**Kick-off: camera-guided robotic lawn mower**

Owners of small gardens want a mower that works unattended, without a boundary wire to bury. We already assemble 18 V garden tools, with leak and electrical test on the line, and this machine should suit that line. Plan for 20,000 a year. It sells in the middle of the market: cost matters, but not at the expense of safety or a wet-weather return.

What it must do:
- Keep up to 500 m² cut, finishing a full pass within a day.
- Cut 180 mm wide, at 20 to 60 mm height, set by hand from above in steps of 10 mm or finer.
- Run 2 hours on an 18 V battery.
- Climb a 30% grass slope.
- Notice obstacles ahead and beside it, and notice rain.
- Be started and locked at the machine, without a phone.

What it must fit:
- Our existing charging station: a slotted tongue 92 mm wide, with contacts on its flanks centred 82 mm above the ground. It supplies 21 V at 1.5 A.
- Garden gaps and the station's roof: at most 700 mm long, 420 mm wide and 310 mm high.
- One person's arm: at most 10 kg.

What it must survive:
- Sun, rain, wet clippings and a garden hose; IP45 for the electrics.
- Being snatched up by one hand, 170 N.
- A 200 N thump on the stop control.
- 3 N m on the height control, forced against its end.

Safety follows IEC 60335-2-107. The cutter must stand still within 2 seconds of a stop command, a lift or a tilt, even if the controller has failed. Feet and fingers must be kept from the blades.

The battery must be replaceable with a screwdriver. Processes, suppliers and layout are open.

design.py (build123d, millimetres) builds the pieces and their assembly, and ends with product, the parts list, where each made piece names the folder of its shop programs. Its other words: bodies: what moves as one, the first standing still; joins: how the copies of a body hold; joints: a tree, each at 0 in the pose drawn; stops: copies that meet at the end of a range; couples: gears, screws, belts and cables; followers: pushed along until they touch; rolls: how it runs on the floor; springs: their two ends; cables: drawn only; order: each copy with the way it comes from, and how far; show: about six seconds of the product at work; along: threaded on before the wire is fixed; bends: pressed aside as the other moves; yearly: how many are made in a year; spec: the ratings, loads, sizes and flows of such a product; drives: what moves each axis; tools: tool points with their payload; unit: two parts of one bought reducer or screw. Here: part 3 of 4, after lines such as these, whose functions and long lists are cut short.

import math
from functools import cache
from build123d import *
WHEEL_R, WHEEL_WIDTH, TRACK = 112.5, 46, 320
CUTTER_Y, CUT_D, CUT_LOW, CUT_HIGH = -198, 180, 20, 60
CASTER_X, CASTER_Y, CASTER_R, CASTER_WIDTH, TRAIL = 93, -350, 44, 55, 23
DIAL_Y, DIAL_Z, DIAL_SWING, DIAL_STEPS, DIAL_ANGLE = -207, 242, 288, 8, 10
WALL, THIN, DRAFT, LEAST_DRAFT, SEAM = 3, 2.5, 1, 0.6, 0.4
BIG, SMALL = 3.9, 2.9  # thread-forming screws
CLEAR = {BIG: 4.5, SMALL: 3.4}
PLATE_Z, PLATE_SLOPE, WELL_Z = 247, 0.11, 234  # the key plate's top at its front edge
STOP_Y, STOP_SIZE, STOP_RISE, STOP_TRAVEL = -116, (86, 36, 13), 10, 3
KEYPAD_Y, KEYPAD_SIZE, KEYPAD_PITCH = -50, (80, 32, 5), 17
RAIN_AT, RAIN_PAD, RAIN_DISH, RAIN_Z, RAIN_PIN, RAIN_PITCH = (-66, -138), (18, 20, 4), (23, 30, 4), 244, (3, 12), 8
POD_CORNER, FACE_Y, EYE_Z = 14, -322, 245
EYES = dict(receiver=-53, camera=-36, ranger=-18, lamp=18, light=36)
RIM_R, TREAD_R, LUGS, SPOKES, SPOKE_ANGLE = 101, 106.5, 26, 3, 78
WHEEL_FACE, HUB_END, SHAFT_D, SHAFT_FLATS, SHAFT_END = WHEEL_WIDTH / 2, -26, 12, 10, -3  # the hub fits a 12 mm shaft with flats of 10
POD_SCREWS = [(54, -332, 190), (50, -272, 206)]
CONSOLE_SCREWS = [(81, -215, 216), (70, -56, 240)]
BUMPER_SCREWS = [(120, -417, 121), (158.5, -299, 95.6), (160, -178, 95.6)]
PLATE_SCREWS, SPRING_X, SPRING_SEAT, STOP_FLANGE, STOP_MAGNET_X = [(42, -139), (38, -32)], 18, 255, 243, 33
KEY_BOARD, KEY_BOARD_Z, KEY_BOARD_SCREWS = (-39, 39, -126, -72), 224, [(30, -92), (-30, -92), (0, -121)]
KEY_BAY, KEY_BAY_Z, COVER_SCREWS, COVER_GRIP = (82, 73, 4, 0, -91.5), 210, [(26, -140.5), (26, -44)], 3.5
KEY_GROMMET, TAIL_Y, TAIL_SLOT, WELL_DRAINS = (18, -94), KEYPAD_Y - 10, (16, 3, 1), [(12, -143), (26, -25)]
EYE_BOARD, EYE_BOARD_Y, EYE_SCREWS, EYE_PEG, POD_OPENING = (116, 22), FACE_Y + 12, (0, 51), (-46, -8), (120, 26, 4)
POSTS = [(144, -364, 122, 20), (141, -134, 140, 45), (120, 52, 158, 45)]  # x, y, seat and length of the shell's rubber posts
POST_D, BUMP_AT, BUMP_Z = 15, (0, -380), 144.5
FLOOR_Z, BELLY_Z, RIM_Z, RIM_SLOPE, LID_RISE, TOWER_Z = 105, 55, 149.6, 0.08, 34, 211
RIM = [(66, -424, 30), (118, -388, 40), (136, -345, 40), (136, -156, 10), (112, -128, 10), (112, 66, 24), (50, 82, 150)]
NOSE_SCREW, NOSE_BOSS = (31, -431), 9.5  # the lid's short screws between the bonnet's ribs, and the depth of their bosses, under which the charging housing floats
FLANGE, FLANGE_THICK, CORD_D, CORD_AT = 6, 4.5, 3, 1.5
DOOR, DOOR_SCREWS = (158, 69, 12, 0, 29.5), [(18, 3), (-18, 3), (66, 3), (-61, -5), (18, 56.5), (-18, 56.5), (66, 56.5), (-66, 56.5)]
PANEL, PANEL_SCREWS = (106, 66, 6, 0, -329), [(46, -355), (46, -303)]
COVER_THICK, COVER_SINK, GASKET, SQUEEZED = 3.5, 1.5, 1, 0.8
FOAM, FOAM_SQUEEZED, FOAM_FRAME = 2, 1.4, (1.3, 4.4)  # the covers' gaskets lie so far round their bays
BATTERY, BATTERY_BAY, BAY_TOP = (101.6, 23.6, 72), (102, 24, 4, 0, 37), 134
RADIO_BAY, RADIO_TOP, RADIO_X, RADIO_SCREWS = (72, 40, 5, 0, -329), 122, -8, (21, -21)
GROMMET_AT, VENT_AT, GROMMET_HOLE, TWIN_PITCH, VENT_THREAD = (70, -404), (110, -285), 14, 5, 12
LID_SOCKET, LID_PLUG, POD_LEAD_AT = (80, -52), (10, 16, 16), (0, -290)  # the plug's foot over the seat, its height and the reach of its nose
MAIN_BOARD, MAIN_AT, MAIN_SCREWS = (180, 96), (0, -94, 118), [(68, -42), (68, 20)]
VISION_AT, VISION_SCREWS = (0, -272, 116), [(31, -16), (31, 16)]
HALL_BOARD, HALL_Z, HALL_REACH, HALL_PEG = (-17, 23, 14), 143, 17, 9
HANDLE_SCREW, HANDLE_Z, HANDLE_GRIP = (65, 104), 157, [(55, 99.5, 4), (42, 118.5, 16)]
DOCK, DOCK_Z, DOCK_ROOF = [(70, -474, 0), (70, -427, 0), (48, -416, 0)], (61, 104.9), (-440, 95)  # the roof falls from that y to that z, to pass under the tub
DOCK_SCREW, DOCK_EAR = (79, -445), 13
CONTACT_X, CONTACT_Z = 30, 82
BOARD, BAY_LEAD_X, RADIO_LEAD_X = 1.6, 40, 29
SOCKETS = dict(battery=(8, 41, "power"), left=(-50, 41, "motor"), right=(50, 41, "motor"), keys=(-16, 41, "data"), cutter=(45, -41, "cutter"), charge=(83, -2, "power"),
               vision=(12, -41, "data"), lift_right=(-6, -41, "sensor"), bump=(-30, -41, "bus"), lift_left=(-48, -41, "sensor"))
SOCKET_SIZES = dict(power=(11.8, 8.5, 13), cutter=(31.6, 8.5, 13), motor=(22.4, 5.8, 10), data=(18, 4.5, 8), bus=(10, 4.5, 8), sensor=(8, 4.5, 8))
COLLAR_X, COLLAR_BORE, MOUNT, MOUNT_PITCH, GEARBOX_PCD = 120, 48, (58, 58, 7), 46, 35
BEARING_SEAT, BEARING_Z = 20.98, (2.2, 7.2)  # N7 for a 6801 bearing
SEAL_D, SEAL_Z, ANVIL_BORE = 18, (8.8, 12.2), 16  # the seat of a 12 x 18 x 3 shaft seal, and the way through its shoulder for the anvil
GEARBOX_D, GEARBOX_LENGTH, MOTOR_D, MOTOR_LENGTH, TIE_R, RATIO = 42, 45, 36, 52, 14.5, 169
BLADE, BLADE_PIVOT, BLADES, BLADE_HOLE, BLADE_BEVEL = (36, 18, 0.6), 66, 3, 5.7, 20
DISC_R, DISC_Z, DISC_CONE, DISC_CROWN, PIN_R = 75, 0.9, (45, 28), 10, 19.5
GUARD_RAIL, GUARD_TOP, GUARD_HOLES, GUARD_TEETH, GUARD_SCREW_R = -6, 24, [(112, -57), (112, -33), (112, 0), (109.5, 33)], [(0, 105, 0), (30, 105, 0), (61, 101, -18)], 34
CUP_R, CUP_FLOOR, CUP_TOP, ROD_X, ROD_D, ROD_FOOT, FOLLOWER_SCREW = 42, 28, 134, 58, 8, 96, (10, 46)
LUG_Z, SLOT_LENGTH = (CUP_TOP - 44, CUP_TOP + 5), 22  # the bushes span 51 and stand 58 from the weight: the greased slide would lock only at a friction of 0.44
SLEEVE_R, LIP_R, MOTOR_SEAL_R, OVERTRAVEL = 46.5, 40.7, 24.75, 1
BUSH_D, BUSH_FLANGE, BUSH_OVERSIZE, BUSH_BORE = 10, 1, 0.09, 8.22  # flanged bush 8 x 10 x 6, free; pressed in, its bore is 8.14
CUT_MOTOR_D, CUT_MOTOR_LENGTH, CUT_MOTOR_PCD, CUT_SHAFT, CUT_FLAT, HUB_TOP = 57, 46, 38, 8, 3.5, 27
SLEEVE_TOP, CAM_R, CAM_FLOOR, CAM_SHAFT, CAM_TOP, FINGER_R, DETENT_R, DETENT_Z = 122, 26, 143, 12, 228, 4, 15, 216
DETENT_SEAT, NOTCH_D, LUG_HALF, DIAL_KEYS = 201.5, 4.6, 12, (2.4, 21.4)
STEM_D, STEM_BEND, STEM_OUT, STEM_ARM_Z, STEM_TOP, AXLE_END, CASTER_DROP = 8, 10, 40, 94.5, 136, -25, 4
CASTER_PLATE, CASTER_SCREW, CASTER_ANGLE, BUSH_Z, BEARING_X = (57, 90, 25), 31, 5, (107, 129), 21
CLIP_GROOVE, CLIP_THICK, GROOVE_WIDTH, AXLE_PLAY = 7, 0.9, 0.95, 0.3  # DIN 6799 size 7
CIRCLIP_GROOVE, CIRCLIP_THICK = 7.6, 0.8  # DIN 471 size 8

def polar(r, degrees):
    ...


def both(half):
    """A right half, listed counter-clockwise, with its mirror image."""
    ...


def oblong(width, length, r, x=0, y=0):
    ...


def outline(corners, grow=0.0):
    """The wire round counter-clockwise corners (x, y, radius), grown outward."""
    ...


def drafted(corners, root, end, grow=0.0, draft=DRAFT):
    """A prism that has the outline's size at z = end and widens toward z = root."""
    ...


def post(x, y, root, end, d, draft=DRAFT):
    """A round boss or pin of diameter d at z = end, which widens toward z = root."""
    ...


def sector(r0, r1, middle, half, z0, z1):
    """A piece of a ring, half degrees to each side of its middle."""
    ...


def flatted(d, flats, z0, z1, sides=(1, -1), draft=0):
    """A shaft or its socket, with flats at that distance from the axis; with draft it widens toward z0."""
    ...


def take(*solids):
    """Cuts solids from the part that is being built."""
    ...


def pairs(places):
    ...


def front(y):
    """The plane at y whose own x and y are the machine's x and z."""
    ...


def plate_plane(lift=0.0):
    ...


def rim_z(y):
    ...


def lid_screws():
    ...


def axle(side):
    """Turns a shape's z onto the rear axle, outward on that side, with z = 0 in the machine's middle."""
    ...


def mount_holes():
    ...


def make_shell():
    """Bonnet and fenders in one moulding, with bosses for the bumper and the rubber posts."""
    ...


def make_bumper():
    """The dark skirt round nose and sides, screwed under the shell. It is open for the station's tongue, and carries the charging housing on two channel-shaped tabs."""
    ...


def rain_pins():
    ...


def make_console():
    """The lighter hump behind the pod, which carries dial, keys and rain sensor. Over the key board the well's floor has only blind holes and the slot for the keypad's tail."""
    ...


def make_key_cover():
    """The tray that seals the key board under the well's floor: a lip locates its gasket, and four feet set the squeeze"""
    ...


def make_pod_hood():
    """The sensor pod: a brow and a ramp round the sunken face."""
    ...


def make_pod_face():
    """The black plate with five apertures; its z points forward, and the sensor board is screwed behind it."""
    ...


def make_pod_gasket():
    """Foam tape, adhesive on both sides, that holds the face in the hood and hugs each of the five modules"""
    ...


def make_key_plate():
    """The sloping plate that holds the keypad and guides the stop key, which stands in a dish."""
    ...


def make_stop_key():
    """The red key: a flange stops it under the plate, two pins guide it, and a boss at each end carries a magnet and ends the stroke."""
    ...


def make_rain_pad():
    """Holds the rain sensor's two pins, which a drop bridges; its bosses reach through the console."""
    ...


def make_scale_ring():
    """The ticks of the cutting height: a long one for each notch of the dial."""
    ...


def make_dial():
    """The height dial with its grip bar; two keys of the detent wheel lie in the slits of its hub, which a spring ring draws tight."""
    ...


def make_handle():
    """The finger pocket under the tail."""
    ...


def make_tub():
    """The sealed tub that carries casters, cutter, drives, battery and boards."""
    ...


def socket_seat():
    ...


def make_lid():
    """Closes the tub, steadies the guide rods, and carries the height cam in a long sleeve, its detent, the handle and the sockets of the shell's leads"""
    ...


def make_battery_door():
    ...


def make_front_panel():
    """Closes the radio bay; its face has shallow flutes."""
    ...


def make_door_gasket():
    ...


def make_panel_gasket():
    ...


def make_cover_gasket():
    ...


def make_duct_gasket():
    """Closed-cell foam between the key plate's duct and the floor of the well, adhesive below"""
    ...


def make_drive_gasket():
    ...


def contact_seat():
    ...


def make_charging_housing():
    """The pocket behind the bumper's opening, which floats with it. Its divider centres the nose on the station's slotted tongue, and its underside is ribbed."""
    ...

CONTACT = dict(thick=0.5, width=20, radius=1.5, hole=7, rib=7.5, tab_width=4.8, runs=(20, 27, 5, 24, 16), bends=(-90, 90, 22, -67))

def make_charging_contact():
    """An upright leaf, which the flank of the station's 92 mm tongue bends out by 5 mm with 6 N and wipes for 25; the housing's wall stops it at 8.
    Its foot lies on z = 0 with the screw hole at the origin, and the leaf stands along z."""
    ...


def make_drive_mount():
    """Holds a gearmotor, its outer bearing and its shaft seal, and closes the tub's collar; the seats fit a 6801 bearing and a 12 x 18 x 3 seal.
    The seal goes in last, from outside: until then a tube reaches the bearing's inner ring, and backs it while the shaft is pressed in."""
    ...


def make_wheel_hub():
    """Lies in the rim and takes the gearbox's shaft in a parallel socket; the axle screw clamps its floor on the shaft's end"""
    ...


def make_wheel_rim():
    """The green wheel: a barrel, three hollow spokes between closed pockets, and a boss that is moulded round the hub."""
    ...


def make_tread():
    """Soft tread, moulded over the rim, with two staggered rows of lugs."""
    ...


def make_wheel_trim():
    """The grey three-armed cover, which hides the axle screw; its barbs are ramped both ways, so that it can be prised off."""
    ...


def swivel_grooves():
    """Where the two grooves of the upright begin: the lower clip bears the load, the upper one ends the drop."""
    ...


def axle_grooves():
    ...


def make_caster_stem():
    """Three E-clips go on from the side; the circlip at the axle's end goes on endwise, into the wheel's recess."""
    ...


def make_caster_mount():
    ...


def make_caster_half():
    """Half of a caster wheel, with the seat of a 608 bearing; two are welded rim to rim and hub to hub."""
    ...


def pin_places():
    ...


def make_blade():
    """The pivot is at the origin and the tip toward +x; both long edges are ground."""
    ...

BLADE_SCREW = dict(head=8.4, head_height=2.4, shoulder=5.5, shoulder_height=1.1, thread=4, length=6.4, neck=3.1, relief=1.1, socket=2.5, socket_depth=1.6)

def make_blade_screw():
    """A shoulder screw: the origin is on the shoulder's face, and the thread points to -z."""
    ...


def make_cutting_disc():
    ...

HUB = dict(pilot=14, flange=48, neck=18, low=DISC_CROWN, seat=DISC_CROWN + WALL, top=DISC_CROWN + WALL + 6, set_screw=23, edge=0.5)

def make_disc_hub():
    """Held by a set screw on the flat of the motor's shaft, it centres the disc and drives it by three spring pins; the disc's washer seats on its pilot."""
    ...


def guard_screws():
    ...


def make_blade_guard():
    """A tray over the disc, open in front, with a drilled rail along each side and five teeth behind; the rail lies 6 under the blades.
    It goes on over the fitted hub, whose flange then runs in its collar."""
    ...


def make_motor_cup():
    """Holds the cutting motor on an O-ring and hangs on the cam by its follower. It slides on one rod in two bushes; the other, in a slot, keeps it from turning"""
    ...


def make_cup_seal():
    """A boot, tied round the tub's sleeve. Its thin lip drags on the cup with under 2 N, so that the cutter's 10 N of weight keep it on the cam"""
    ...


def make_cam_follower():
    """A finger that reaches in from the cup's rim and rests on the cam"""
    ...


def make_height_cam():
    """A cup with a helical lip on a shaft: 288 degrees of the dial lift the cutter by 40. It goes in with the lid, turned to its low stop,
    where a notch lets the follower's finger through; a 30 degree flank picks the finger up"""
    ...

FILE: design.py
def make_detent_wheel():
    """Hangs the cam on the lid, has a notch for each 5 mm of height and a lug that ends the turn"""
    step, ball = DIAL_SWING / DIAL_STEPS, -90 - DIAL_ANGLE
    with BuildPart() as wheel:
        with BuildSketch(Plane.XY.offset(DETENT_Z)):
            Circle(21)
            with PolarLocations(DETENT_R, DIAL_STEPS + 1, ball - DIAL_SWING, DIAL_SWING + step):
                Circle(NOTCH_D / 2, mode=Mode.SUBTRACT)
        extrude(amount=WALL)
        add([sector(20, 27, ball - DIAL_SWING / 2, LUG_HALF, DETENT_Z, DETENT_Z + WALL), flatted(18.06, 7.53, DETENT_Z + 1, CAM_TOP + WALL, (1,), LEAST_DRAFT)])
        chamfer(wheel.faces().sort_by(Axis.Z)[-1].edges(), 0.6)
        add(drafted(oblong(*DIAL_KEYS, 0), DETENT_Z + WALL - 0.1, CAM_TOP + 1, draft=LEAST_DRAFT))
        take(flatted(CAM_SHAFT - 0.15, 4.78, DETENT_Z - 1, CAM_TOP, draft=LEAST_DRAFT), post(0, 0, CAM_TOP - 1, CAM_TOP + 4, CLEAR[BIG], 0))
    return wheel.part


def coil(outer, wire, length):
    with BuildPart() as spring:
        with BuildSketch():
            Circle(outer / 2)
            Circle(outer / 2 - wire, mode=Mode.SUBTRACT)
        extrude(amount=length)
    return spring.part


BALL_Z = DETENT_Z - math.sqrt(3 ** 2 - (NOTCH_D / 2) ** 2)
STOP_SPRING = dict(outer=11.8, wire=0.8, length=SPRING_SEAT - WELL_Z)
DETENT_SPRING = dict(outer=5.6, wire=0.8, length=round(BALL_Z - math.sqrt(3 ** 2 - 2 ** 2) - DETENT_SEAT, 1))


def make_stop_spring():
    return coil(**STOP_SPRING)


def make_detent_spring():
    return coil(**DETENT_SPRING)


# ---------------------------------------------------------------- Circuit boards, bare
def bare_board(x0, x1, y0, y1, holes):
    with BuildPart() as board:
        with BuildSketch():
            with Locations(((x0 + x1) / 2, (y0 + y1) / 2)):
                RectangleRounded(x1 - x0, y1 - y0, 2)
            for x, y, d in holes:
                with Locations((x, y)):
                    Circle(d / 2, mode=Mode.SUBTRACT)
        extrude(amount=BOARD)
    return board.part


BOARDS = {
    "main": (-MAIN_BOARD[0] / 2, MAIN_BOARD[0] / 2, -MAIN_BOARD[1] / 2, MAIN_BOARD[1] / 2, [(x, y, 3.2) for x, y in pairs(MAIN_SCREWS)]),
    "key": (*KEY_BOARD, [(x, y, 3.2) for x, y in KEY_BOARD_SCREWS]),
    "sensor": (-EYE_BOARD[0] / 2, EYE_BOARD[0] / 2, -EYE_BOARD[1] / 2, EYE_BOARD[1] / 2, [(x, 0, 3.2) for x in EYE_SCREWS]),
    "hall": (*HALL_BOARD[:2], -HALL_BOARD[2] / 2, HALL_BOARD[2] / 2, [(0, 0, 3.2), (HALL_PEG, 0, 2.2)])}


def make_main_board():
    *size, screws = BOARDS["main"]
    poles = dict(power=3, cutter=8)  # JST VH
    pins = [(x + along * (abs(x) < 60), y + along * (abs(x) > 60), 1.7) for x, y, kind in SOCKETS.values() if kind in poles
            for along in [3.96 * (k - (poles[kind] - 1) / 2) for k in range(poles[kind])]]
    return bare_board(*size, screws + pins)


def make_key_board():
    return bare_board(*BOARDS["key"])


def make_sensor_board():
    return bare_board(*BOARDS["sensor"])


def make_hall_board():
    return bare_board(*BOARDS["hall"])


def make_bump_board():
    return bare_board(*BOARDS["hall"])


# ---------------------------------------------------------------- Bought parts
def revolved(points):
    with BuildPart() as part:
        with BuildSketch(Plane.XZ):
            Polygon(*points, align=None)
        revolve(axis=Axis.Z)
    return part.part


def tube(outer, bore, z0, z1):
    return revolved([(bore / 2, z0), (outer / 2, z0), (outer / 2, z1), (bore / 2, z1)])


def pan_screw(d, length, head, high, point):
    """A pan head with a cross recess; point is the length of the shank's cone."""
    with BuildPart() as screw:
        add(revolved([(0, -length), (d * (0.1 if point > 1 else 0.39), -length), (d / 2, point - length), (d / 2, 0), (head / 2, 0), (head / 2, 0.55 * high), (head / 3, high), (0, high)]))
        with BuildSketch(Plane.XY.offset(high)):
            Rectangle(0.55 * head, 0.13 * head)
            Rectangle(0.13 * head, 0.55 * head)
        extrude(amount=-0.55 * high, mode=Mode.SUBTRACT)
    return screw.part


def tapping_screw(d, length):
    return pan_screw(d, length, 1.9 * d, 0.83 * d, 0.8 * d)


def machine_screw(d, length):
    head, high = {3: (5.6, 2.4), 4: (8, 3.1), 5: (9.5, 3.7)}[d]  # ISO 7045
    return pan_screw(d, length, head, high, 0.12 * d)


def socket_screw(points, top, key, depth):
    with BuildPart() as screw:
        add(revolved(points))
        with BuildSketch(Plane.XY.offset(top)):
            RegularPolygon(key / 2, 6, major_radius=False)
        extrude(amount=-depth, mode=Mode.SUBTRACT)
    return screw.part


def make_disc_screw():
    return socket_screw([(0, -12), (1.55, -12), (2, -11.5), (2, 0), (3.8, 0), (3.8, 0.35), (3.3, 1.1), (1.6, 2.2), (0, 2.2)], 2.2, 2.5, 1.3)


def make_set_screw():
    return socket_screw([(0, -5), (1.3, -5), (2, -4.3), (2, 0), (0, 0)], 0, 2, 1.5)


def make_disc_washer():
    return revolved([(2.15, 0), (9.5, 0), (9.5, 0.6), (7, 1.5), (2.15, 1.5)])


def make_e_clip():
    with BuildPart() as clip:
        with BuildSketch():
            Circle(7)
            Circle(CLIP_GROOVE / 2, mode=Mode.SUBTRACT)
            Polygon((0, -2.9), (2, -2.9), (8, -4.2), (8, 4.2), (2, 2.9), (0, 2.9), align=None, mode=Mode.SUBTRACT)
        extrude(amount=CLIP_THICK)
    return clip.part


def make_circlip():
    with BuildPart() as clip:
        with BuildSketch():
            with Locations((-0.3, 0)):
                Circle(5)
            with Locations((5.1, 0)):
                RectangleRounded(3.4, 6, 1)
            Circle(CIRCLIP_GROOVE / 2, mode=Mode.SUBTRACT)
            Rectangle(8, 0.8, align=(Align.MIN, Align.CENTER), mode=Mode.SUBTRACT)
            with Locations((5.3, 1.7), (5.3, -1.7)):
                Circle(0.6, mode=Mode.SUBTRACT)
        extrude(amount=CIRCLIP_THICK)
    return clip.part


def make_bush():
    bore, r = BUSH_BORE / 2, (BUSH_D + BUSH_OVERSIZE) / 2
    return revolved([(bore + 0.3, 0), (7.5, 0), (7.5, BUSH_FLANGE), (r, BUSH_FLANGE), (r, 5.6), (r - 0.3, 6), (bore, 6), (bore, 0.3)])


def tie_places():
    return [polar(TIE_R, 90 + 180 * k) for k in range(2)]

def make_gearbox_housing():
    """Ring gear and flanges; its z is the shaft, and z = 0 its face."""
    box = -GEARBOX_LENGTH
    with BuildPart() as housing:
        add(revolved([(8.05, box), (GEARBOX_D / 2, box), (GEARBOX_D / 2, -0.5), (GEARBOX_D / 2 - 0.5, 0), (11, 0), (11, 1.6), (6.05, 1.6), (6.05, -7.5), (18, -7.5), (18, box + 9.5),
                      (4.5, box + 9.5), (4.5, box + 2.5), (8.05, box + 2.5)]))
        with PolarLocations(GEARBOX_PCD / 2, 4):
            Cylinder(1.5, 13, mode=Mode.SUBTRACT)
        take(*[post(x, y, box - 1, box + 9, 3, 0) for x, y in tie_places()])
    return housing.part


def make_gearbox_sun():
    return tube(8, 5, 4 - GEARBOX_LENGTH, 17 - GEARBOX_LENGTH)


def make_gearbox_output():
    """The three planet stages with their carriers, and the shaft with two flats and an M5 hole."""
    start, end, box = [TRACK / 2 + z - COLLAR_X - SQUEEZED for z in (HUB_END, SHAFT_END)] + [-GEARBOX_LENGTH]
    with BuildPart() as output:
        add(revolved([(4.2, box + 10), (17.5, box + 10), (17.5, -7.6), (SHAFT_D / 2, -7.6), (SHAFT_D / 2, start), (0, start), (0, box + 17.1), (4.2, box + 17.1)]))
        add(flatted(SHAFT_D, SHAFT_FLATS / 2, start, end))
        take(post(0, 0, end + 1, end - 12, 5, 0))
    return output.part


def make_wheel_motor_stator():
    box, end = -GEARBOX_LENGTH, -GEARBOX_LENGTH - MOTOR_LENGTH
    with BuildPart() as stator:
        add(revolved([(0, end), (MOTOR_D / 2 - 0.5, end), (MOTOR_D / 2, end + 0.5), (MOTOR_D / 2, box), (8, box), (8, box + 2), (2.55, box + 2), (2.55, box - 4), (10.5, box - 4),
                      (10.5, end + 10), (2.55, end + 10), (2.55, end + 3), (0, end + 3)]))
        take(*[post(x, y, box + 1, end - 1, 3.4, 0) for x, y in tie_places()])
    return stator.part


def make_wheel_motor_rotor():
    box, end = -GEARBOX_LENGTH, -GEARBOX_LENGTH - MOTOR_LENGTH
    return revolved([(0, end + 3.1), (2.5, end + 3.1), (2.5, end + 10.5), (10, end + 10.5), (10, box - 4.5), (2.5, box - 4.5), (2.5, box + 16), (0, box + 16)])


def make_cutting_motor_stator():
    low = CUP_FLOOR + WALL
    top, r = low + CUT_MOTOR_LENGTH, CUT_MOTOR_D / 2
    with BuildPart() as stator:
        add(revolved([(5.05, low - 2), (11, low - 2), (11, low), (r - 1, low), (r, low + 1), (r, low + 8), (r - 0.6, low + 8), (r - 0.6, top - 9), (r, top - 9), (r, top - 1), (r - 1, top), (0, top),
                      (0, top - 2), (5.05, top - 2), (5.05, top - 9), (14.5, top - 9), (14.5, low + 8), (5.05, low + 8)]))
        take(*[post(*polar(CUT_MOTOR_PCD / 2, 45 + 90 * k), low - 1, low + 7, 4, 0) for k in range(4)])
    return stator.part


def make_cutting_motor_rotor():
    low, end = CUP_FLOOR + WALL, DISC_CROWN + 1
    top = low + CUT_MOTOR_LENGTH
    with BuildPart() as rotor:
        add(revolved([(0, HUB_TOP), (5, HUB_TOP), (5, low + 8.1), (14, low + 8.1), (14, top - 9.1), (5, top - 9.1), (5, top - 2.1), (0, top - 2.1)]))
        add(flatted(CUT_SHAFT - 0.02, CUT_FLAT, end, HUB_TOP, (1,)))
        take(post(0, 0, end - 1, end + 11.5, 4, 0))
    return rotor.part


def make_boot_tie():
    r = SLEEVE_R + 1.45
    with BuildPart() as tie:
        add(tube(2 * r + 2.2, 2 * r, -5, -2.5))
        with Locations((r + 2.5, 0, -3.75)):
            Box(4, 4.5, 4.5)
    return tie.part


def split_ring(outer, bore, length, gap):
    with BuildPart() as ring:
        add(tube(outer, bore, 0, length))
        with Locations((outer / 2, 0, length / 2)):
            Box(outer, gap, length + 2, mode=Mode.SUBTRACT)
    return ring.part


def rubber_post(length):
    """An M4 thread below, an M4 stud above."""
    r = POST_D / 2
    return revolved([(2, 0), (r, 0), (r, 2), (r - 1, 4), (r - 1, length - 4), (r, length - 2), (r, length), (2, length), (2, length + 5.5), (1.5, length + 6), (0, length + 6), (0, 8.5), (2, 8.5)])


def make_grommet(cable_d, *places):
    """A lip on each side of the wall; its holes are a tenth smaller than their cables, which it seals and grips."""
    r = GROMMET_HOLE / 2 + 0.6
    with BuildPart() as grommet:
        add(revolved([(0, 2), (9, 2), (10, 1), (10, 0), (r, 0), (r, -WALL), (r + 0.6, -WALL), (r + 0.6, -WALL - 0.6), (6, -6), (0, -6)]))
        with Locations(*[(x, 0) for x in places]):
            Cylinder(0.45 * cable_d, 14, mode=Mode.SUBTRACT)
    return grommet.part


def make_vent():
    """The groove under its head holds an O-ring."""
    r = VENT_THREAD / 2
    return revolved([(0, 4), (9, 4), (11, 2.5), (11, 0), (8.8, 0), (8.8, 1.15), (6.7, 1.15), (6.7, 0), (r, 0), (r, -10), (4, -10), (4, 2), (0, 2)])


def make_lid_socket():
    """A sealed panel socket with the vent's thread and O-ring; a key in its mouth clocks the plug."""
    r, top = VENT_THREAD / 2, LID_PLUG[0]
    with BuildPart() as socket:
        add(revolved([(0, 3), (4.5, 3), (4.5, top - 0.5), (5, top), (6, top), (6.5, top - 1), (6.5, 5.2), (6.1, 5), (6.1, 3), (10, 3), (11, 2), (11, 0),
                      (8.8, 0), (8.8, 1.15), (6.7, 1.15), (6.7, 0), (r, 0), (r, -10), (0, -10)]))
        with Locations((0, 4.3, 6)):
            Box(1.6, 1.6, 6)
    return socket.part


def make_lead_plug():
    """An angled plug, moulded on its lead, which leaves toward -y; its slit skirt latches in the socket's groove."""
    foot, high, nose = LID_PLUG
    with BuildPart() as plug:
        add(revolved([(6.6, 3.5), (7.5, 3.5), (7.5, foot), (6.6, foot), (6.6, 5.15), (6.2, 4.95), (6.2, 4.4)]))
        with PolarLocations(7, 8):
            Box(3, 0.8, 2 * foot, mode=Mode.SUBTRACT)
        add(revolved([(0, 3.5), (4.45, 3.5), (4.45, foot), (7.5, foot), (7.5, foot + high - 2), (5.5, foot + high), (0, foot + high)]))
        with BuildSketch(front(0)):
            with Locations((0, foot + high / 2)):
                Circle(5)
        extrude(amount=nose)
        with Locations((0, 4.3, 6)):
            Box(1.8, 1.8, 7, mode=Mode.SUBTRACT)
    return plug.part


def make_receptacle():
    """A flag receptacle in its sleeve; the tab enters along z, and the lead leaves toward +x."""
    with BuildPart() as receptacle:
        add([block(4, 8, 11), block(12, 5, 4.5).translate((4, 0, 6.5))])
        Box(CONTACT["thick"] - 0.04, CONTACT["tab_width"] + 0.1, 16, mode=Mode.SUBTRACT)
    return receptacle.part


def make_vent_nut():
    with BuildPart() as nut:
        with BuildSketch():
            RegularPolygon(9, 6, major_radius=False)
            Circle(VENT_THREAD / 2, mode=Mode.SUBTRACT)
        extrude(amount=6)
    return nut.part


def make_lid_seal():
    stretch = math.hypot(1, RIM_SLOPE)
    rim = Plane((0, 0, RIM_Z + CORD_D / 2 - 2.3), x_dir=(1, 0, 0), z_dir=(0, -RIM_SLOPE, 1))
    path = rim * outline(both([(x, y * stretch, r) for x, y, r in RIM]), CORD_AT)
    with BuildPart() as cord:
        with BuildSketch(Plane(path @ 0, z_dir=path % 0)):
            Circle(CORD_D / 2)
        sweep(path=path, is_frenet=False)
    return cord.part


def make_battery():
    """Five 18650 cells stand in a row between two end caps; the upper one carries the pack's socket, with the lead's plug in it."""
    width, depth, high = BATTERY
    with BuildPart() as pack:
        with BuildSketch():
            with GridLocations(19, 0, 5, 1):
                Circle(9.3)
            Rectangle(76, 10)
        extrude(amount=high)
        add([drafted(oblong(width, depth, 4), z0, z1, grow, 0) for z0, z1, grow in ((0, 8, 1.1), (high - 11, high, 0))])
        with Locations((BAY_LEAD_X, 0, high)):
            add(make_socket("power"))
    return pack.part


def block(width, length, high, r=0.5):
    with BuildPart() as part:
        with BuildSketch():
            RectangleRounded(width, length, r)
        extrude(amount=high)
    return part.part


def make_keypad():
    with BuildPart() as keypad:
        add(block(*KEYPAD_SIZE[:2], 0.9, KEYPAD_SIZE[2]))
        with BuildSketch(Plane.XY.offset(0.9)):
            with GridLocations(KEYPAD_PITCH, 0, 4, 1):
                RectangleRounded(13, 15, 3)
        extrude(amount=0.5)
    return keypad.part


def make_vision_computer():
    with BuildPart() as computer:
        add(bare_board(-35, 35, -20, 20, [(x, y, 3.2) for x, y in pairs(VISION_SCREWS)]))
        add(block(52, 36, 5, 1))
        with BuildSketch(Plane.XY.offset(5)):
            with GridLocations(5, 0, 10, 1):
                Rectangle(1.4, 24)
        extrude(amount=9)
    return computer.part


def make_radio():
    with BuildPart() as radio:
        add([bare_board(-25, 25, -15, 15, [(x, 0, 3.2) for x in RADIO_SCREWS]), block(30, 22, 5.5, 1)])
    return radio.part


def make_camera():
    with BuildPart() as camera:
        add(block(14, 14, 4))
        add(revolved([(0, 4), (5.3, 4), (5.3, 11.6), (4.3, 11.6), (3.6, 10.4), (0, 11)]))
    return camera.part


def make_ranger():
    with BuildPart() as ranger:
        add(block(14.4, 8.4, 11))
        with Locations((2, 0, 11), (-4.4, 0, 11)):
            Cylinder(2.2, 1.2, mode=Mode.SUBTRACT)
    return ranger.part


def make_lamp():
    return revolved([(0, 0), (4.8, 0), (4.8, 10), (3.2, 10), (2.7, 10.8), (1.6, 11.4), (0, 11.6)])


def make_socket(kind):
    """A header with its keyed plug pushed in."""
    width, depth, high = SOCKET_SIZES[kind]
    with BuildPart() as socket:
        add([block(width, depth, 0.7 * high), block(width - 1.6, depth - 1.4, high), block(width / 3, 1.6, 0.9 * high, 0.3).translate((0, depth / 2 - 0.8, 0))])
    return socket.part


# ---------------------------------------------------------------- Places
OVER, SIDES = Rot(180, 0, 0), (1, -1)
CUTTER = Pos(0, CUTTER_Y, CUT_LOW)
DIAL = Pos(0, DIAL_Y) * Rot(0, 0, DIAL_ANGLE)
FACE = Location(front(FACE_Y)) * Pos(0, EYE_Z)
EYE_BOARD_AT = Location(front(EYE_BOARD_Y + BOARD)) * Pos(0, EYE_Z)
EYE = {name: EYE_BOARD_AT * Pos(x, dict(receiver=-2, camera=1, light=1).get(name, 0), BOARD) for name, x in EYES.items()}
DRIVES = [axle(side) * Pos(0, 0, COLLAR_X + SQUEEZED) for side in SIDES]
SPOKE_TURN = Rot(0, 0, 90 + SPOKE_ANGLE)
WHEELS = [axle(side) * Pos(0, 0, TRACK / 2) * SPOKE_TURN for side in SIDES]
SWIVELS = [Pos(side * CASTER_X, CASTER_Y) for side in SIDES]
CASTERS = [place * Rot(0, 0, CASTER_ANGLE + turn) for place, turn in zip(SWIVELS, (0, 180))]
HALVES = [place * Pos(0, TRAIL, CASTER_R) * Rot(0, 90 * side, 0) for place in CASTERS for side in SIDES]
HALLS = [place * Rot(0, 0, turn) * Pos(-HALL_REACH, 0, HALL_Z) for place, turn in zip(SWIVELS, (0, 180))]
BUMP = Pos(BUMP_AT[0] - HALL_REACH, BUMP_AT[1], BUMP_Z - BOARD)
LID_SOCKETS = [Pos(x, y, socket_seat()) for x, y in pairs([LID_SOCKET])]
CONTACTS = [Location(Plane((side * CONTACT_X, contact_seat(), CONTACT_Z), x_dir=(side, 0, 0), z_dir=(0, -1, 0))) for side in SIDES]
RECEPTACLES = [Location(Plane((side * (CONTACT_X - CONTACT["hole"]), DOCK[2][1] + 0.5, CONTACT_Z), x_dir=(1, 0, 0), z_dir=(0, 1, 0))) for side in SIDES]
BLADE_AT = [CUTTER * Rot(0, 0, 360 / BLADES * k - 90) * Pos(BLADE_PIVOT, 0) for k in range(BLADES)]
SHELL_POSTS = pairs(POSTS)
BATTERY_Z = BELLY_Z + COVER_THICK


def from_below(places):
    return [Pos(*place) * OVER for place in places]


def sockets(kind):
    return [Pos(*MAIN_AT) * Pos(x, y, BOARD) * Rot(0, 0, 90 * (abs(x) > 60)) for x, y, its in SOCKETS.values() if its == kind]


if __name__ == "__main__":
    screw_13, screw_16, screw_9, m3_60 = tapping_screw(BIG, 13), tapping_screw(BIG, 16), tapping_screw(SMALL, 9.5), machine_screw(3, 60)
    small_13, seal_washer = tapping_screw(SMALL, 13), tube(7, 3.2, 0, 0.5)
    m3_8, m4_8, m4_10, m4_16, m5_12 = machine_screw(3, 8), machine_screw(4, 8), machine_screw(4, 10), machine_screw(4, 16), machine_screw(5, 12)
    insert, magnet, e_clip, bush, grommet = tube(5, 4, -6, 0), tube(6, 0, 0, 3), make_e_clip(), make_bush(), make_grommet(3, -TWIN_PITCH / 2, TWIN_PITCH / 2)
    rim, tread, trim, mount, gasket = make_wheel_rim(), make_tread(), make_wheel_trim(), make_drive_mount(), make_drive_gasket()
    housing, sun, output, stator, rotor = make_gearbox_housing(), make_gearbox_sun(), make_gearbox_output(), make_wheel_motor_stator(), make_wheel_motor_rotor()
    stem, caster_mount, half, blade, blade_screw = make_caster_stem(), make_caster_mount(), make_caster_half(), make_blade(), make_blade_screw()
    hall_board, contact, stop_spring = make_hall_board(), make_charging_contact(), make_stop_spring()
    short_post, long_post, rod, pin, washer = rubber_post(POSTS[0][3]), rubber_post(POSTS[1][3]), tube(ROD_D, 0, ROD_FOOT, TOWER_Z - WALL), split_ring(4.08, 2.4, 8, 0.5), tube(10, 5.3, 0, 1)
    inner_608, outer_608, inner_6801, outer_6801 = tube(12.5, 8, 0, 7), tube(22, 12.7, 0, 7), tube(14.9, 12, 0, 5), tube(21, 15.1, 0, 5)
    wheel_hub, circlip, rain_pin, receptacle = make_wheel_hub(), make_circlip(), tube(RAIN_PIN[0], 0, 0, RAIN_PIN[1]), make_receptacle()
    lid_socket, lead_plug, o_ring, nut = make_lid_socket(), make_lead_plug(), Torus(7.75, 0.75), make_vent_nut()
    shaft_seal, socket = tube(18.1, 11.8, 0, 3), {kind: make_socket(kind) for kind in SOCKET_SIZES}
    assembly = Compound(children=[
        Pos() * make_tub(),  # Tub-1
        Pos() * make_lid(),  # Lid-1
        Pos() * make_lid_seal(),  # Lid seal-1
        Pos() * make_shell(),  # Shell-1
        Pos() * make_bumper(),  # Bumper-1
        Pos() * make_console(),  # Console-1
        Pos() * make_handle(),  # Handle-1
        *[Pos(x, y, rim_z(y) + WALL + 0.6) * screw_16 for x, y, _ in lid_screws()],  # Lid screw
        *[Pos(x, y, rim_z(y) + WALL + 0.6) * screw_13 for x, y in pairs([NOSE_SCREW])],  # Nose screw
        *[place * screw_13 for place in from_below(pairs([(*HANDLE_SCREW, HANDLE_Z - WALL)]))],  # Handle screw
        *[place * screw_13 for place in from_below([(x, y, z - WALL) for x, y, z in pairs(POD_SCREWS + CONSOLE_SCREWS)])],  # Shell screw
        *[place * small_13 for place in from_below([(x, y, z - WALL) for x, y, z in pairs(BUMPER_SCREWS)])],  # Bumper screw
        *[Pos(x, y, z) * short_post for x, y, z, _ in SHELL_POSTS[:2]],  # Nose post
        *[Pos(x, y, z) * long_post for x, y, z, _ in SHELL_POSTS[2:]],  # Shell post
        *[Pos(x, y, z + length) * OVER * insert for x, y, z, length in SHELL_POSTS],  # Post insert
        *[Pos(x, y, z - 4) * OVER * m4_10 for x, y, z, _ in SHELL_POSTS[:4]],  # Post screw
        *[Pos(x, y, z - 9.5) * OVER * m4_16 for x, y, z, _ in SHELL_POSTS[4:]],  # Tail post screw
        Pos(*BUMP_AT, rim_z(BUMP_AT[1]) + LID_RISE + 3) * tube(10, 0, 0, 5),  # Bump magnet-1
        Pos() * make_pod_hood(),  # Pod hood-1
        FACE * make_pod_face(),  # Pod face-1
        FACE * Pos(0, 0, -2 - GASKET) * make_pod_gasket(),  # Pod gasket-1
        EYE_BOARD_AT * make_sensor_board(),  # Sensor board-1
        *[EYE_BOARD_AT * Pos(x, 0) * OVER * screw_9 for x in EYE_SCREWS],  # Sensor board screw
        EYE["camera"] * make_camera(),  # Camera-1
        EYE["ranger"] * make_ranger(),  # Distance sensor-1
        EYE["lamp"] * make_lamp(),  # Lamp-1
        EYE["light"] * tube(10.6, 0, 0, 11.6),  # Light sensor-1
        EYE["receiver"] * block(7, 7, 10.5),  # Dock receiver-1
        Pos() * make_key_plate(),  # Key plate-1
        Location(plate_plane(-0.6)) * Pos(0, KEYPAD_Y * math.hypot(1, PLATE_SLOPE)) * make_keypad(),  # Keypad-1
        *[place * small_13 for place in from_below([(x, y, WELL_Z - THIN) for x, y in pairs(PLATE_SCREWS)])],  # Key plate screw
        Pos() * make_stop_key(),  # Stop key-1
        *[Pos(x, y, WELL_Z) * stop_spring for x, y in pairs([(SPRING_X, STOP_Y)])],  # Stop spring
        *[Pos(x, y, WELL_Z + STOP_TRAVEL + 0.2) * magnet for x, y in pairs([(STOP_MAGNET_X, STOP_Y)])],  # Stop magnet
        Pos(0, TAIL_Y, WELL_Z) * make_duct_gasket(),  # Duct gasket-1
        Pos(*RAIN_AT, RAIN_Z) * make_rain_pad(),  # Rain pad-1
        *[Pos(x, y, RAIN_Z - RAIN_PIN[1] / 2) * rain_pin for x, y in rain_pins()],  # Rain pin
        Pos(0, 0, KEY_BOARD_Z) * make_key_board(),  # Key board-1
        *[place * screw_9 for place in from_below([(x, y, KEY_BOARD_Z) for x, y in KEY_BOARD_SCREWS])],  # Key board screw
        Pos() * make_key_cover(),  # Key cover-1
        Pos(0, 0, WELL_Z - THIN - FOAM_SQUEEZED) * make_cover_gasket(),  # Cover gasket-1
        *[place * screw_9 for place in from_below([(x, y, WELL_Z - THIN - COVER_GRIP) for x, y in pairs(COVER_SCREWS)])],  # Cover screw
        Pos(0, DIAL_Y, DIAL_Z) * make_scale_ring(),  # Scale ring-1
        DIAL * make_dial(),  # Dial-1
        DIAL * Pos(0, 0, DETENT_Z + WALL + 1) * split_ring(23, 22.04, 5, 2),  # Dial ring-1
        DIAL * make_height_cam(),  # Height cam-1
        DIAL * make_detent_wheel(),  # Detent wheel-1
        DIAL * Pos(0, 0, CAM_TOP + WALL) * screw_13,  # Cam screw-1
        Pos(0, DIAL_Y, DETENT_Z - 1.55) * Torus(6.75, 0.75),  # Cam seal-1
        Pos(0, DIAL_Y - DETENT_R, BALL_Z) * Sphere(3),  # Detent ball-1
        Pos(0, DIAL_Y - DETENT_R, DETENT_SEAT) * make_detent_spring(),  # Detent spring-1
        *[Pos(x, y) * rod for x, y in pairs([(ROD_X, CUTTER_Y)])],  # Guide rod
        Pos(0, CUTTER_Y, SLEEVE_TOP) * make_cup_seal(),  # Cup seal-1
        Pos(0, CUTTER_Y, SLEEVE_TOP) * Rot(0, 0, -130) * make_boot_tie(),  # Boot tie-1
        CUTTER * make_motor_cup(),  # Motor cup-1
        *[CUTTER * Pos(ROD_X, 0, z) * turn * bush for z, turn in ((LUG_Z[0] - BUSH_FLANGE, Rot()), (LUG_Z[1] + BUSH_FLANGE, OVER))],  # Guide bush
        CUTTER * Pos(0, 0, CUP_TOP) * make_cam_follower(),  # Cam follower-1
        *[CUTTER * Pos(x, y, CUP_TOP + FINGER_R) * small_13 for x, y in pairs([FOLLOWER_SCREW])],  # Follower screw
        CUTTER * Pos(0, 0, CUP_FLOOR + WALL - 0.4) * Torus(MOTOR_SEAL_R, 0.75),  # Motor seal-1
        CUTTER * make_cutting_motor_stator(),  # Cutting motor stator-1
        CUTTER * make_cutting_motor_rotor(),  # Cutting motor rotor-1
        *[CUTTER * Pos(*polar(CUT_MOTOR_PCD / 2, 45 + 90 * k), CUP_FLOOR) * OVER * m4_8 for k in range(4)],  # Motor screw
        CUTTER * make_blade_guard(),  # Blade guard-1
        *[CUTTER * Pos(x, y, GUARD_TOP - WALL) * OVER * screw_16 for x, y in guard_screws()],  # Guard screw
        CUTTER * make_disc_hub(),  # Disc hub-1
        CUTTER * Pos(CUT_FLAT + 5, 0, HUB["set_screw"]) * Rot(0, 90, 0) * make_set_screw(),  # Set screw-1
        *[CUTTER * Pos(x, y, HUB["top"] - 8) * pin for x, y in pin_places()],  # Drive pin
        CUTTER * make_cutting_disc(),  # Cutting disc-1
        CUTTER * Pos(0, 0, DISC_CROWN) * OVER * make_disc_washer(),  # Disc washer-1
        CUTTER * Pos(0, 0, DISC_CROWN - 1.5) * OVER * make_disc_screw(),  # Disc screw-1
        *[place * Pos(0, 0, DISC_Z) * OVER * insert for place in BLADE_AT],  # Blade insert
        *[place * blade for place in BLADE_AT],  # Blade
        *[place * Pos(0, 0, DISC_Z) * OVER * blade_screw for place in BLADE_AT],  # Blade screw
        *[place * mount for place in DRIVES],  # Drive mount
        *[place * Pos(0, 0, -GASKET) * gasket for place in DRIVES],  # Drive gasket
        *[place * housing for place in DRIVES],  # Gearbox housing
        *[place * sun for place in DRIVES],  # Gearbox sun
        *[place * SPOKE_TURN * output for place in DRIVES],  # Gearbox output
        *[place * stator for place in DRIVES],  # Wheel motor stator
        *[place * rotor for place in DRIVES],  # Wheel motor rotor
        *[place * Pos(x, y, -GEARBOX_LENGTH - MOTOR_LENGTH) * OVER * m3_60 for place in DRIVES for x, y in tie_places()],  # Tie screw
        *[place * Pos(0, 0, BEARING_Z[0]) * outer_6801 for place in DRIVES],  # Axle bearing outer
        *[place * Pos(0, 0, BEARING_Z[0]) * inner_6801 for place in DRIVES],  # Axle bearing inner
        *[place * Pos(0, 0, SEAL_Z[0]) * shaft_seal for place in DRIVES],  # Shaft seal
        *[place * Pos(*polar(GEARBOX_PCD / 2, 90 * k), WALL) * seal_washer for place in DRIVES for k in range(4)],  # Sealing washer
        *[place * Pos(*polar(GEARBOX_PCD / 2, 90 * k), WALL + 0.5) * m3_8 for place in DRIVES for k in range(4)],  # Gearbox screw
        *[place * Pos(x, y, WALL) * screw_13 for place in DRIVES for x, y in mount_holes()],  # Mount screw
        *[place * wheel_hub for place in WHEELS],  # Wheel hub
        *[place * rim for place in WHEELS],  # Wheel rim
        *[place * tread for place in WHEELS],  # Tread
        *[place * trim for place in WHEELS],  # Wheel trim
        *[place * Pos(0, 0, SHAFT_END + WALL) * washer for place in WHEELS],  # Axle washer
        *[place * Pos(0, 0, SHAFT_END + WALL + 1) * m5_12 for place in WHEELS],  # Axle screw
        *[place * caster_mount for place in SWIVELS],  # Caster mount
        *[place * Pos(0, y, FLOOR_Z - WALL + 0.8) * OVER * screw_13 for place in SWIVELS for y in (CASTER_SCREW, -CASTER_SCREW)],  # Caster screw
        *[place * Pos(0, 0, z) * turn * bush for place in SWIVELS for z, turn in zip(BUSH_Z, (Rot(), OVER))],  # Caster bush
        *[place * stem for place in CASTERS],  # Caster stem
        *[place * Pos(0, 0, z) * Rot(0, 0, 90) * e_clip for place in CASTERS for z in swivel_grooves()],  # Swivel clip
        *[place * Pos(axle_grooves()[0], TRAIL, CASTER_R) * Rot(0, 90, 0) * Rot(0, 0, 180) * e_clip for place in CASTERS],  # Axle clip
        *[place * Pos(axle_grooves()[1], TRAIL, CASTER_R) * Rot(0, 90, 0) * circlip for place in CASTERS],  # Axle circlip
        *[place * Pos(0, 0, STEM_TOP) * magnet for place in CASTERS],  # Lift magnet
        *[place * half for place in HALVES],  # Caster half
        *[place * Pos(0, 0, BEARING_X - 7) * outer_608 for place in HALVES],  # Caster bearing outer
        *[place * Pos(0, 0, BEARING_X - 7) * inner_608 for place in HALVES],  # Caster bearing inner
        Pos() * make_charging_housing(),  # Charging housing-1
        *[Pos(x, y, DOCK_Z[1] + WALL) * screw_13 for x, y in pairs([DOCK_SCREW])],  # Housing screw
        *[place * contact for place in CONTACTS],  # Charging contact
        *[place * Pos(0, 0, CONTACT["thick"]) * screw_9 for place in CONTACTS],  # Contact screw
        *[place * receptacle for place in RECEPTACLES],  # Contact receptacle
        Pos(0, 0, BELLY_Z) * make_battery_door(),  # Battery door-1
        Pos(0, 0, BATTERY_Z) * make_door_gasket(),  # Door gasket-1
        *[place * screw_13 for place in from_below([(x, y, BELLY_Z + COVER_SINK) for x, y in DOOR_SCREWS])],  # Door screw
        Pos(0, BATTERY_BAY[4], BATTERY_Z) * make_battery(),  # Battery-1
        Pos(-8, BATTERY_BAY[4], BATTERY_Z + BATTERY[2]) * block(70, 16, 5, 2),  # Battery pad-1
        Pos(0, 0, FLOOR_Z) * make_front_panel(),  # Front panel-1
        Pos(0, 0, FLOOR_Z + COVER_THICK) * make_panel_gasket(),  # Panel gasket-1
        *[place * screw_13 for place in from_below([(x, y, FLOOR_Z + COVER_SINK) for x, y in pairs(PANEL_SCREWS)])],  # Panel screw
        Pos(RADIO_X, RADIO_BAY[4], RADIO_TOP) * OVER * make_radio(),  # Radio-1
        *[place * screw_9 for place in from_below([(RADIO_X + x, RADIO_BAY[4], RADIO_TOP - BOARD) for x in RADIO_SCREWS])],  # Radio screw
        Pos(*GROMMET_AT, FLOOR_Z) * Rot(0, 0, 90) * OVER * grommet,  # Twin grommet-1
        Pos(-KEY_GROMMET[0], KEY_GROMMET[1], KEY_BAY_Z) * Rot(0, 0, 90) * OVER * grommet,  # Twin grommet-2
        Pos(*KEY_GROMMET, KEY_BAY_Z) * OVER * make_grommet(4.5, 0),  # Grommet-1
        *[place * lid_socket for place in LID_SOCKETS],  # Lid socket
        *[place * Pos(0, 0, 0.55) * o_ring for place in LID_SOCKETS],  # Socket seal
        *[place * Pos(0, 0, -WALL) * OVER * nut for place in LID_SOCKETS],  # Socket nut
        *[place * lead_plug for place in LID_SOCKETS],  # Lead plug
        Pos(*VENT_AT, FLOOR_Z) * OVER * make_vent(),  # Vent-1
        Pos(*VENT_AT, FLOOR_Z - 0.55) * o_ring,  # Vent seal-1
        Pos(*VENT_AT, FLOOR_Z + WALL) * nut,  # Vent nut-1
        Pos(*MAIN_AT) * make_main_board(),  # Main board-1
        *[Pos(*MAIN_AT) * Pos(x, y, BOARD) * screw_9 for x, y in pairs(MAIN_SCREWS)],  # Main board screw
        *[place * socket["power"] for place in sockets("power")],  # Power socket
        *[place * socket["cutter"] for place in sockets("cutter")],  # Cutter socket
        *[place * socket["motor"] for place in sockets("motor")],  # Motor socket
        *[place * socket["data"] for place in sockets("data")],  # Data socket
        *[place * socket["bus"] for place in sockets("bus")],  # Bus socket
        *[place * socket["sensor"] for place in sockets("sensor")],  # Sensor socket
        Pos(*VISION_AT) * make_vision_computer(),  # Vision computer-1
        *[Pos(*VISION_AT) * Pos(x, y, BOARD) * screw_9 for x, y in pairs(VISION_SCREWS)],  # Computer screw
        *[place * hall_board for place in HALLS],  # Hall board
        BUMP * make_bump_board(),  # Bump board-1
        *[place * screw_9 for place in (*[hall * Pos(0, 0, BOARD) for hall in HALLS], BUMP * OVER)],  # Hall board screw
    ])


# ---------------------------------------------------------------- The product
def each(name, *numbers):
    """Copies by number; one number n stands for 1 to n."""
    return [f"{name}-{k}" for k in (range(1, numbers[0] + 1) if len(numbers) == 1 else numbers)]


def made(name, material, finish, **more):
    return {name: {"folder": name.lower().replace(" ", "_"), "material": material, "finish": finish, **more}}


def bought(what, *names, **more):
    return {name: {"bought": what, **more} for name in names}


def tapped(d, pitch, places, start, end):
    return [{"male": False, "d": d, "pitch": pitch, "from": [x, y, start], "to": [x, y, end]} for x, y in places]


def put(copies, way=None, travel=30, **more):
    return {"put": [copies] if isinstance(copies, str) else copies, **({"from": list(way), "travel": travel} if way else {}), **more}


def aim(place, way=(0, 0, 1)):
    """A direction of a placed piece, in the machine."""
    return [round(v, 4) for v in (place * Pos(*way)).position - place.position]


def spot(place, *point):
    return [round(v, 2) for v in (place * Pos(*point)).position]


UP, DOWN, AHEAD, BEHIND = (0, 0, 1), (0, 0, -1), (0, -1, 0), (0, 1, 0)
GREY, DARK, BLACK, LIGHT = "#6c6c74 plastic", "#343436 plastic", "#1d1d1e plastic", "#929296 plastic"
STAINLESS, BLACKENED = dict(material="stainless steel 304", finish="stainless steel"), dict(material="stainless steel 304", finish="blackened steel")
GEARBOX = "planetary gearbox 42 x 45, 3 stages 169:1, 4.5 N m"
WHEEL_MOTOR = "brushless motor 36 x 52, 18 V 25 W, 5400 rpm, with open-collector Hall sensors"
CUTTING_MOTOR = "brushless motor 57 x 46, 18 V 50 W, 2800 rpm, two sealed ball bearings, with open-collector Hall sensors"
SHAFT_TIP = TRACK / 2 + SHAFT_END - COLLAR_X - SQUEEZED
NAMES = ("right", "left")  # as seen from in front of the nose

PIECES = {
    **made("Shell", "ASA", GREY), **made("Bumper", "ASA", DARK), **made("Console", "ASA", LIGHT), **made("Pod hood", "ASA", "#47474a plastic"),
    **made("Pod face", "PC", "#0c0c0d plastic"), **made("Pod gasket", "foam", "black foam"), **made("Key plate", "ASA", "#5e5e62 plastic"),

    **made("Stop key", "ASA", "#e22c32 plastic"), **made("Rain pad", "ASA", "#77777b plastic"), **made("Key cover", "PC-ABS", BLACK), **made("Scale ring", "ASA", "#5a5a5e plastic"),
    **made("Dial", "ASA", "#4c4c50 plastic"), **made("Handle", "PP-GF30", BLACK), **made("Tub", "PP-GF30", "#28282a plastic"), **made("Lid", "PP-GF30", "#28282a plastic"),
    **made("Battery door", "PP-GF30", "#28282a plastic"), **made("Front panel", "PP-GF30", "#28282a plastic"),
    **made("Door gasket", "foam", "black foam"), **made("Panel gasket", "foam", "black foam"), **made("Cover gasket", "foam", "black foam"), **made("Duct gasket", "foam", "black foam"),
    **made("Drive gasket", "rubber EPDM", "black rubber"), **made("Cup seal", "rubber EPDM", "black rubber"),
    **made("Charging housing", "PC-ABS", BLACK), **made("Charging contact", "phosphor bronze", "nickel", flexible=True),
    **made("Drive mount", "PA6-GF30", BLACK), **made("Wheel rim", "PP-GF30", "#8dbb35 plastic"), **made("Tread", "TPE", "#222224 plastic"), **made("Wheel trim", "ASA", "#85858a plastic"),
    **made("Wheel hub", "sintered stainless steel", "stainless steel"),
    **made("Caster stem", "stainless steel 304", "stainless steel"), **made("Caster mount", "PA6-GF30", "#28282a plastic"), **made("Caster half", "PP", BLACK),
    **made("Blade", "stainless steel 420", "stainless steel"),
    **made("Blade screw", "stainless steel 304", "blackened steel", threads=[{"male": True, "d": 4, "pitch": 0.7, "from": [0, 0, -BLADE_SCREW["relief"]], "to": [0, 0, -BLADE_SCREW["length"]]}]),
    **made("Cutting disc", "PA6-GF30", "#2e2e30 plastic"),
    **made("Disc hub", "aluminium 6061-T6", "aluminium", threads=[{"male": False, "d": 4, "pitch": 0.7, "from": [HUB["neck"] / 2, 0, HUB["set_screw"]], "to": [CUT_FLAT, 0, HUB["set_screw"]]}]),
    **made("Blade guard", "PP-GF30", "#28282a plastic"), **made("Motor cup", "PP-GF30", BLACK), **made("Cam follower", "PA6", "#e8e4d8 plastic"),
    **made("Height cam", "acetal (POM)", "white plastic"), **made("Detent wheel", "acetal (POM)", "white plastic"),
    **made("Stop spring", "stainless steel 304", "stainless steel"), **made("Detent spring", "stainless steel 304", "stainless steel"),
    # All boards get a conformal coat after their test
    **made("Main board", "FR4", "green"), **made("Key board", "FR4", "green"), **made("Sensor board", "FR4", "black"), **made("Hall board", "FR4", "green"), **made("Bump board", "FR4", "green"),
    **bought("TAPPING 3.9x16", "Lid screw", "Guard screw", **BLACKENED),
    **bought("TAPPING 3.9x13", "Handle screw", "Shell screw", "Cam screw", "Mount screw", "Caster screw", "Door screw", "Panel screw", "Housing screw", "Nose screw", **BLACKENED),
    **bought("TAPPING 2.9x13", "Bumper screw", "Key plate screw", "Follower screw", **BLACKENED),
    **bought("TAPPING 2.9x9.5", "Sensor board screw", "Key board screw", "Cover screw", "Contact screw", "Main board screw", "Computer screw", "Hall board screw", "Radio screw", **BLACKENED),
    # Every screw with a metric thread, the blade screws too, has a locking patch
    **bought("ISO7045 M4x10", "Post screw", **BLACKENED), **bought("ISO7045 M4x16", "Tail post screw", **BLACKENED), **bought("ISO7045 M4x8", "Motor screw", **STAINLESS),
    **bought("ISO7045 M3x8", "Gearbox screw", **STAINLESS), **bought("NYLON M3", "Sealing washer"),
    **bought("motor tie bolt M3 x 60", "Tie screw", threads=[{"male": True, "d": 3, "pitch": 0.5, "from": [0, 0, -48], "to": [0, 0, -60]}], **STAINLESS),
    **bought("ISO7045 M5x12", "Axle screw", **STAINLESS), **bought("ISO7089 M5", "Axle washer", **STAINLESS),
    **bought("ISO7380 M4x12", "Disc screw", **BLACKENED), **bought("ISO4026 M4x5", "Set screw", **STAINLESS), **bought("domed washer 4.3 x 19 x 1.5", "Disc washer", **BLACKENED),
    **bought("INSERT M4x6", "Post insert", "Blade insert"), **bought("ground shaft 8 h6 x 112, ends chamfered", "Guide rod", **STAINLESS),
    **bought("ISO2338 3x12", "Rain pin", **STAINLESS), **bought("circlip DIN 471, 8 x 0.8", "Axle circlip", flexible=True, **STAINLESS), **bought("slotted spring pin ISO 8752, 4 x 8", "Drive pin", **BLACKENED),
    **bought("DIN6799 7", "Swivel clip", "Axle clip", **STAINLESS), **bought("BALL 6", "Detent ball", **STAINLESS), **bought("ORING 12x1.5", "Cam seal"),
    **bought("ORING 48x1.5", "Motor seal"), **bought("ORING 14x1.5", "Vent seal", "Socket seal"), **bought("ISO4035 M12x1.5", "Vent nut", "Socket nut", **STAINLESS),
    **bought("knob spring clip, split ring 22 x 5 x 0.5", "Dial ring", flexible=True, **STAINLESS), **bought("cable tie 2.5 x 370", "Boot tie", material="PA6", finish=BLACK, flexible=True),
    **bought("MAGNET 6x3", "Stop magnet", "Lift magnet"), **bought("MAGNET 10x5", "Bump magnet"),
    **bought("ball bearing 608-2RS, 8 x 22 x 7, sealed", "Caster bearing outer", finish="steel", grams=9), **bought("ball bearing 608-2RS, 8 x 22 x 7, sealed", "Caster bearing inner", finish="steel", grams=3),
    **bought("BEARING 6801", "Axle bearing outer", "Axle bearing inner"),
    **bought("flanged plain bush 8 x 10 x 6", "Caster bush", "Guide bush", material="acetal (POM)", finish="#3a3a3a plastic"),
    **bought("radial shaft seal 12 x 18 x 3", "Shaft seal", material="rubber NBR", finish="black rubber"),
    **bought("sealing cord, 3 mm, 40 Shore A, joined to a ring", "Lid seal", material="silicone", finish="black rubber"),
    **bought("slit sealing grommet for a 14 mm hole and one 4.5 mm cable", "Grommet", material="rubber EPDM", finish="black rubber"),
    **bought("slit sealing grommet for a 14 mm hole and two 3 mm cables", "Twin grommet", material="rubber EPDM", finish="black rubber"),
    **bought("membrane vent M12 x 1.5", "Vent", material="PA6", finish=BLACK, threads=[{"male": True, "d": VENT_THREAD, "pitch": 1.5, "from": [0, 0, -1], "to": [0, 0, -10]}]),
    **bought("keyed panel socket M12 x 1.5, 10 poles, 2 A, IP67, with its inner lead", "Lid socket", material="PA6", finish=BLACK, grams=6,
             threads=[{"male": True, "d": VENT_THREAD, "pitch": 1.5, "from": [0, 0, -1], "to": [0, 0, -10]}]),
    **bought("angled push-lock plug, 10 poles, 2 A, IP67", "Lead plug", material="PA6", finish=BLACK, grams=7),
    **bought("insulated flag receptacle, a spring clip for a 4.8 x 0.5 tab, 7 A", "Contact receptacle", finish=BLACK, grams=1),
    **bought("self-adhesive foam pad 70 x 16 x 5", "Battery pad", material="foam", finish="black foam"),
    **{name: {"bought": f"rubber buffer {POST_D} x {length}, M4 stud and M4 thread", "material": "rubber NR", "finish": "black rubber", "grams": grams,
              "threads": [*tapped(4, 0.7, [(0, 0)], 0, 8.5), {"male": True, "d": 4, "pitch": 0.7, "from": [0, 0, length], "to": [0, 0, length + 6]}]}
       for name, length, grams in (("Nose post", POSTS[0][3], 7), ("Shell post", POSTS[1][3], 13))},
    **bought(GEARBOX, "Gearbox housing", finish="steel", grams=200,
             threads=[*tapped(3, 0.5, [polar(GEARBOX_PCD / 2, 90 * k) for k in range(4)], 0, -6.5), *tapped(3, 0.5, tie_places(), -GEARBOX_LENGTH, 9 - GEARBOX_LENGTH)]),
    **bought(GEARBOX, "Gearbox sun", finish="steel", grams=3),
    **bought(GEARBOX, "Gearbox output", finish="steel", grams=150, threads=tapped(5, 0.8, [(0, 0)], SHAFT_TIP, SHAFT_TIP - 12)),
    **bought(WHEEL_MOTOR, "Wheel motor stator", finish="#2c2c2e paint", grams=200), **bought(WHEEL_MOTOR, "Wheel motor rotor", finish="steel", grams=70),
    **bought(CUTTING_MOTOR, "Cutting motor stator", finish="aluminium", grams=380,
             threads=tapped(4, 0.7, [polar(CUT_MOTOR_PCD / 2, 45 + 90 * k) for k in range(4)], CUP_FLOOR + WALL, CUP_FLOOR + WALL + 7)),
    **bought(CUTTING_MOTOR, "Cutting motor rotor", finish="steel", grams=140, threads=tapped(4, 0.7, [(0, 0)], DISC_CROWN + 1, DISC_CROWN + 12.5)),
    **bought("lithium-ion battery pack 18 V 3.5 Ah, five 18650 cells for 10 A, with protection board, fuse and thermistor", "Battery", finish="#2a62b8 plastic", grams=320),
    **bought("membrane keypad 1 x 4, self-adhesive", "Keypad", material="PET", finish="#707074 plastic", grams=3),
    **bought("quad-core vision computer module with heat sink, 5 V 3 W", "Vision computer", finish="aluminium", grams=45),
    **bought("Wi-Fi and Bluetooth radio module with antenna, 3.3 V 0.5 W", "Radio", finish="#20482c plastic", grams=12),
    **bought("camera module with sealed lens, 3.3 V 0.3 W", "Camera", finish="#26262a plastic", grams=4),
    **bought("time-of-flight distance sensor module, 3.3 V", "Distance sensor", finish="#4a4a4c plastic", grams=2),
    **bought("white LED with lens, 3 V 60 mA", "Lamp", finish="#e6eab0 plastic", grams=1),
    **bought("ambient light sensor with diffuser, 3.3 V", "Light sensor", finish="#6a6a6a plastic", grams=1),
    **bought("infrared receiver 38 kHz, 3.3 V", "Dock receiver", finish="#050505 plastic", grams=0.5),
    **{name: {"bought": what, "finish": "#eeeadc plastic", "grams": grams} for name, what, grams in (
        ("Power socket", "JST VH header and plug, 3 poles, 10 A", 3), ("Cutter socket", "JST VH header and plug, 8 poles, 10 A", 6), ("Motor socket", "JST XH header and plug, 8 poles, 3 A", 2),
        ("Data socket", "JST PH header and plug, 8 poles, 2 A", 1), ("Bus socket", "JST PH header and plug, 4 poles, 2 A", 0.6), ("Sensor socket", "JST PH header and plug, 3 poles, 2 A", 0.5))}}

BODIES = {
    "chassis": ["Tub-1"],
    **{f"{name} wheel": [f"{piece}-{k}" for piece in ("Gearbox output", "Axle bearing inner", "Wheel hub", "Wheel rim", "Tread", "Wheel trim", "Axle washer", "Axle screw")] for k, name in enumerate(NAMES, 1)},
    **{f"{name} rotor": [f"Wheel motor rotor-{k}", f"Gearbox sun-{k}"] for k, name in enumerate(NAMES, 1)},
    **{f"{name} stem": [f"Caster stem-{k}", f"Lift magnet-{k}", f"Axle clip-{k}", f"Axle circlip-{k}", *[c for piece in ("Swivel clip", "Caster bearing inner") for c in each(piece, 2 * k - 1, 2 * k)]]
       for k, name in enumerate(NAMES, 1)},
    **{f"{name} caster": [c for piece in ("Caster half", "Caster bearing outer") for c in each(piece, 2 * k - 1, 2 * k)] for k, name in enumerate(NAMES, 1)},
    "dial": ["Dial-1", "Dial ring-1", "Height cam-1", "Detent wheel-1", "Cam screw-1"], "detent": ["Detent ball-1"], "stop key": ["Stop key-1", *each("Stop magnet", 2)],
    "carrier": ["Motor cup-1", "Cam follower-1", "Cutting motor stator-1", "Motor seal-1", "Blade guard-1", *each("Guide bush", 2), *each("Follower screw", 2), *each("Motor screw", 4), *each("Guard screw", 3)],
    "disc": ["Cutting motor rotor-1", "Disc hub-1", "Set screw-1", "Cutting disc-1", "Disc washer-1", "Disc screw-1", *each("Drive pin", 3), *each("Blade insert", 3), *each("Blade screw", 3)],
    **{f"blade {k}": [f"Blade-{k}"] for k in range(1, BLADES + 1)}}


def joint(name, kind, on, moves, at, axis, **more):
    return {"name": name, "type": kind, "on": on, "moves": moves, "at": list(at), "axis": list(axis), **more}
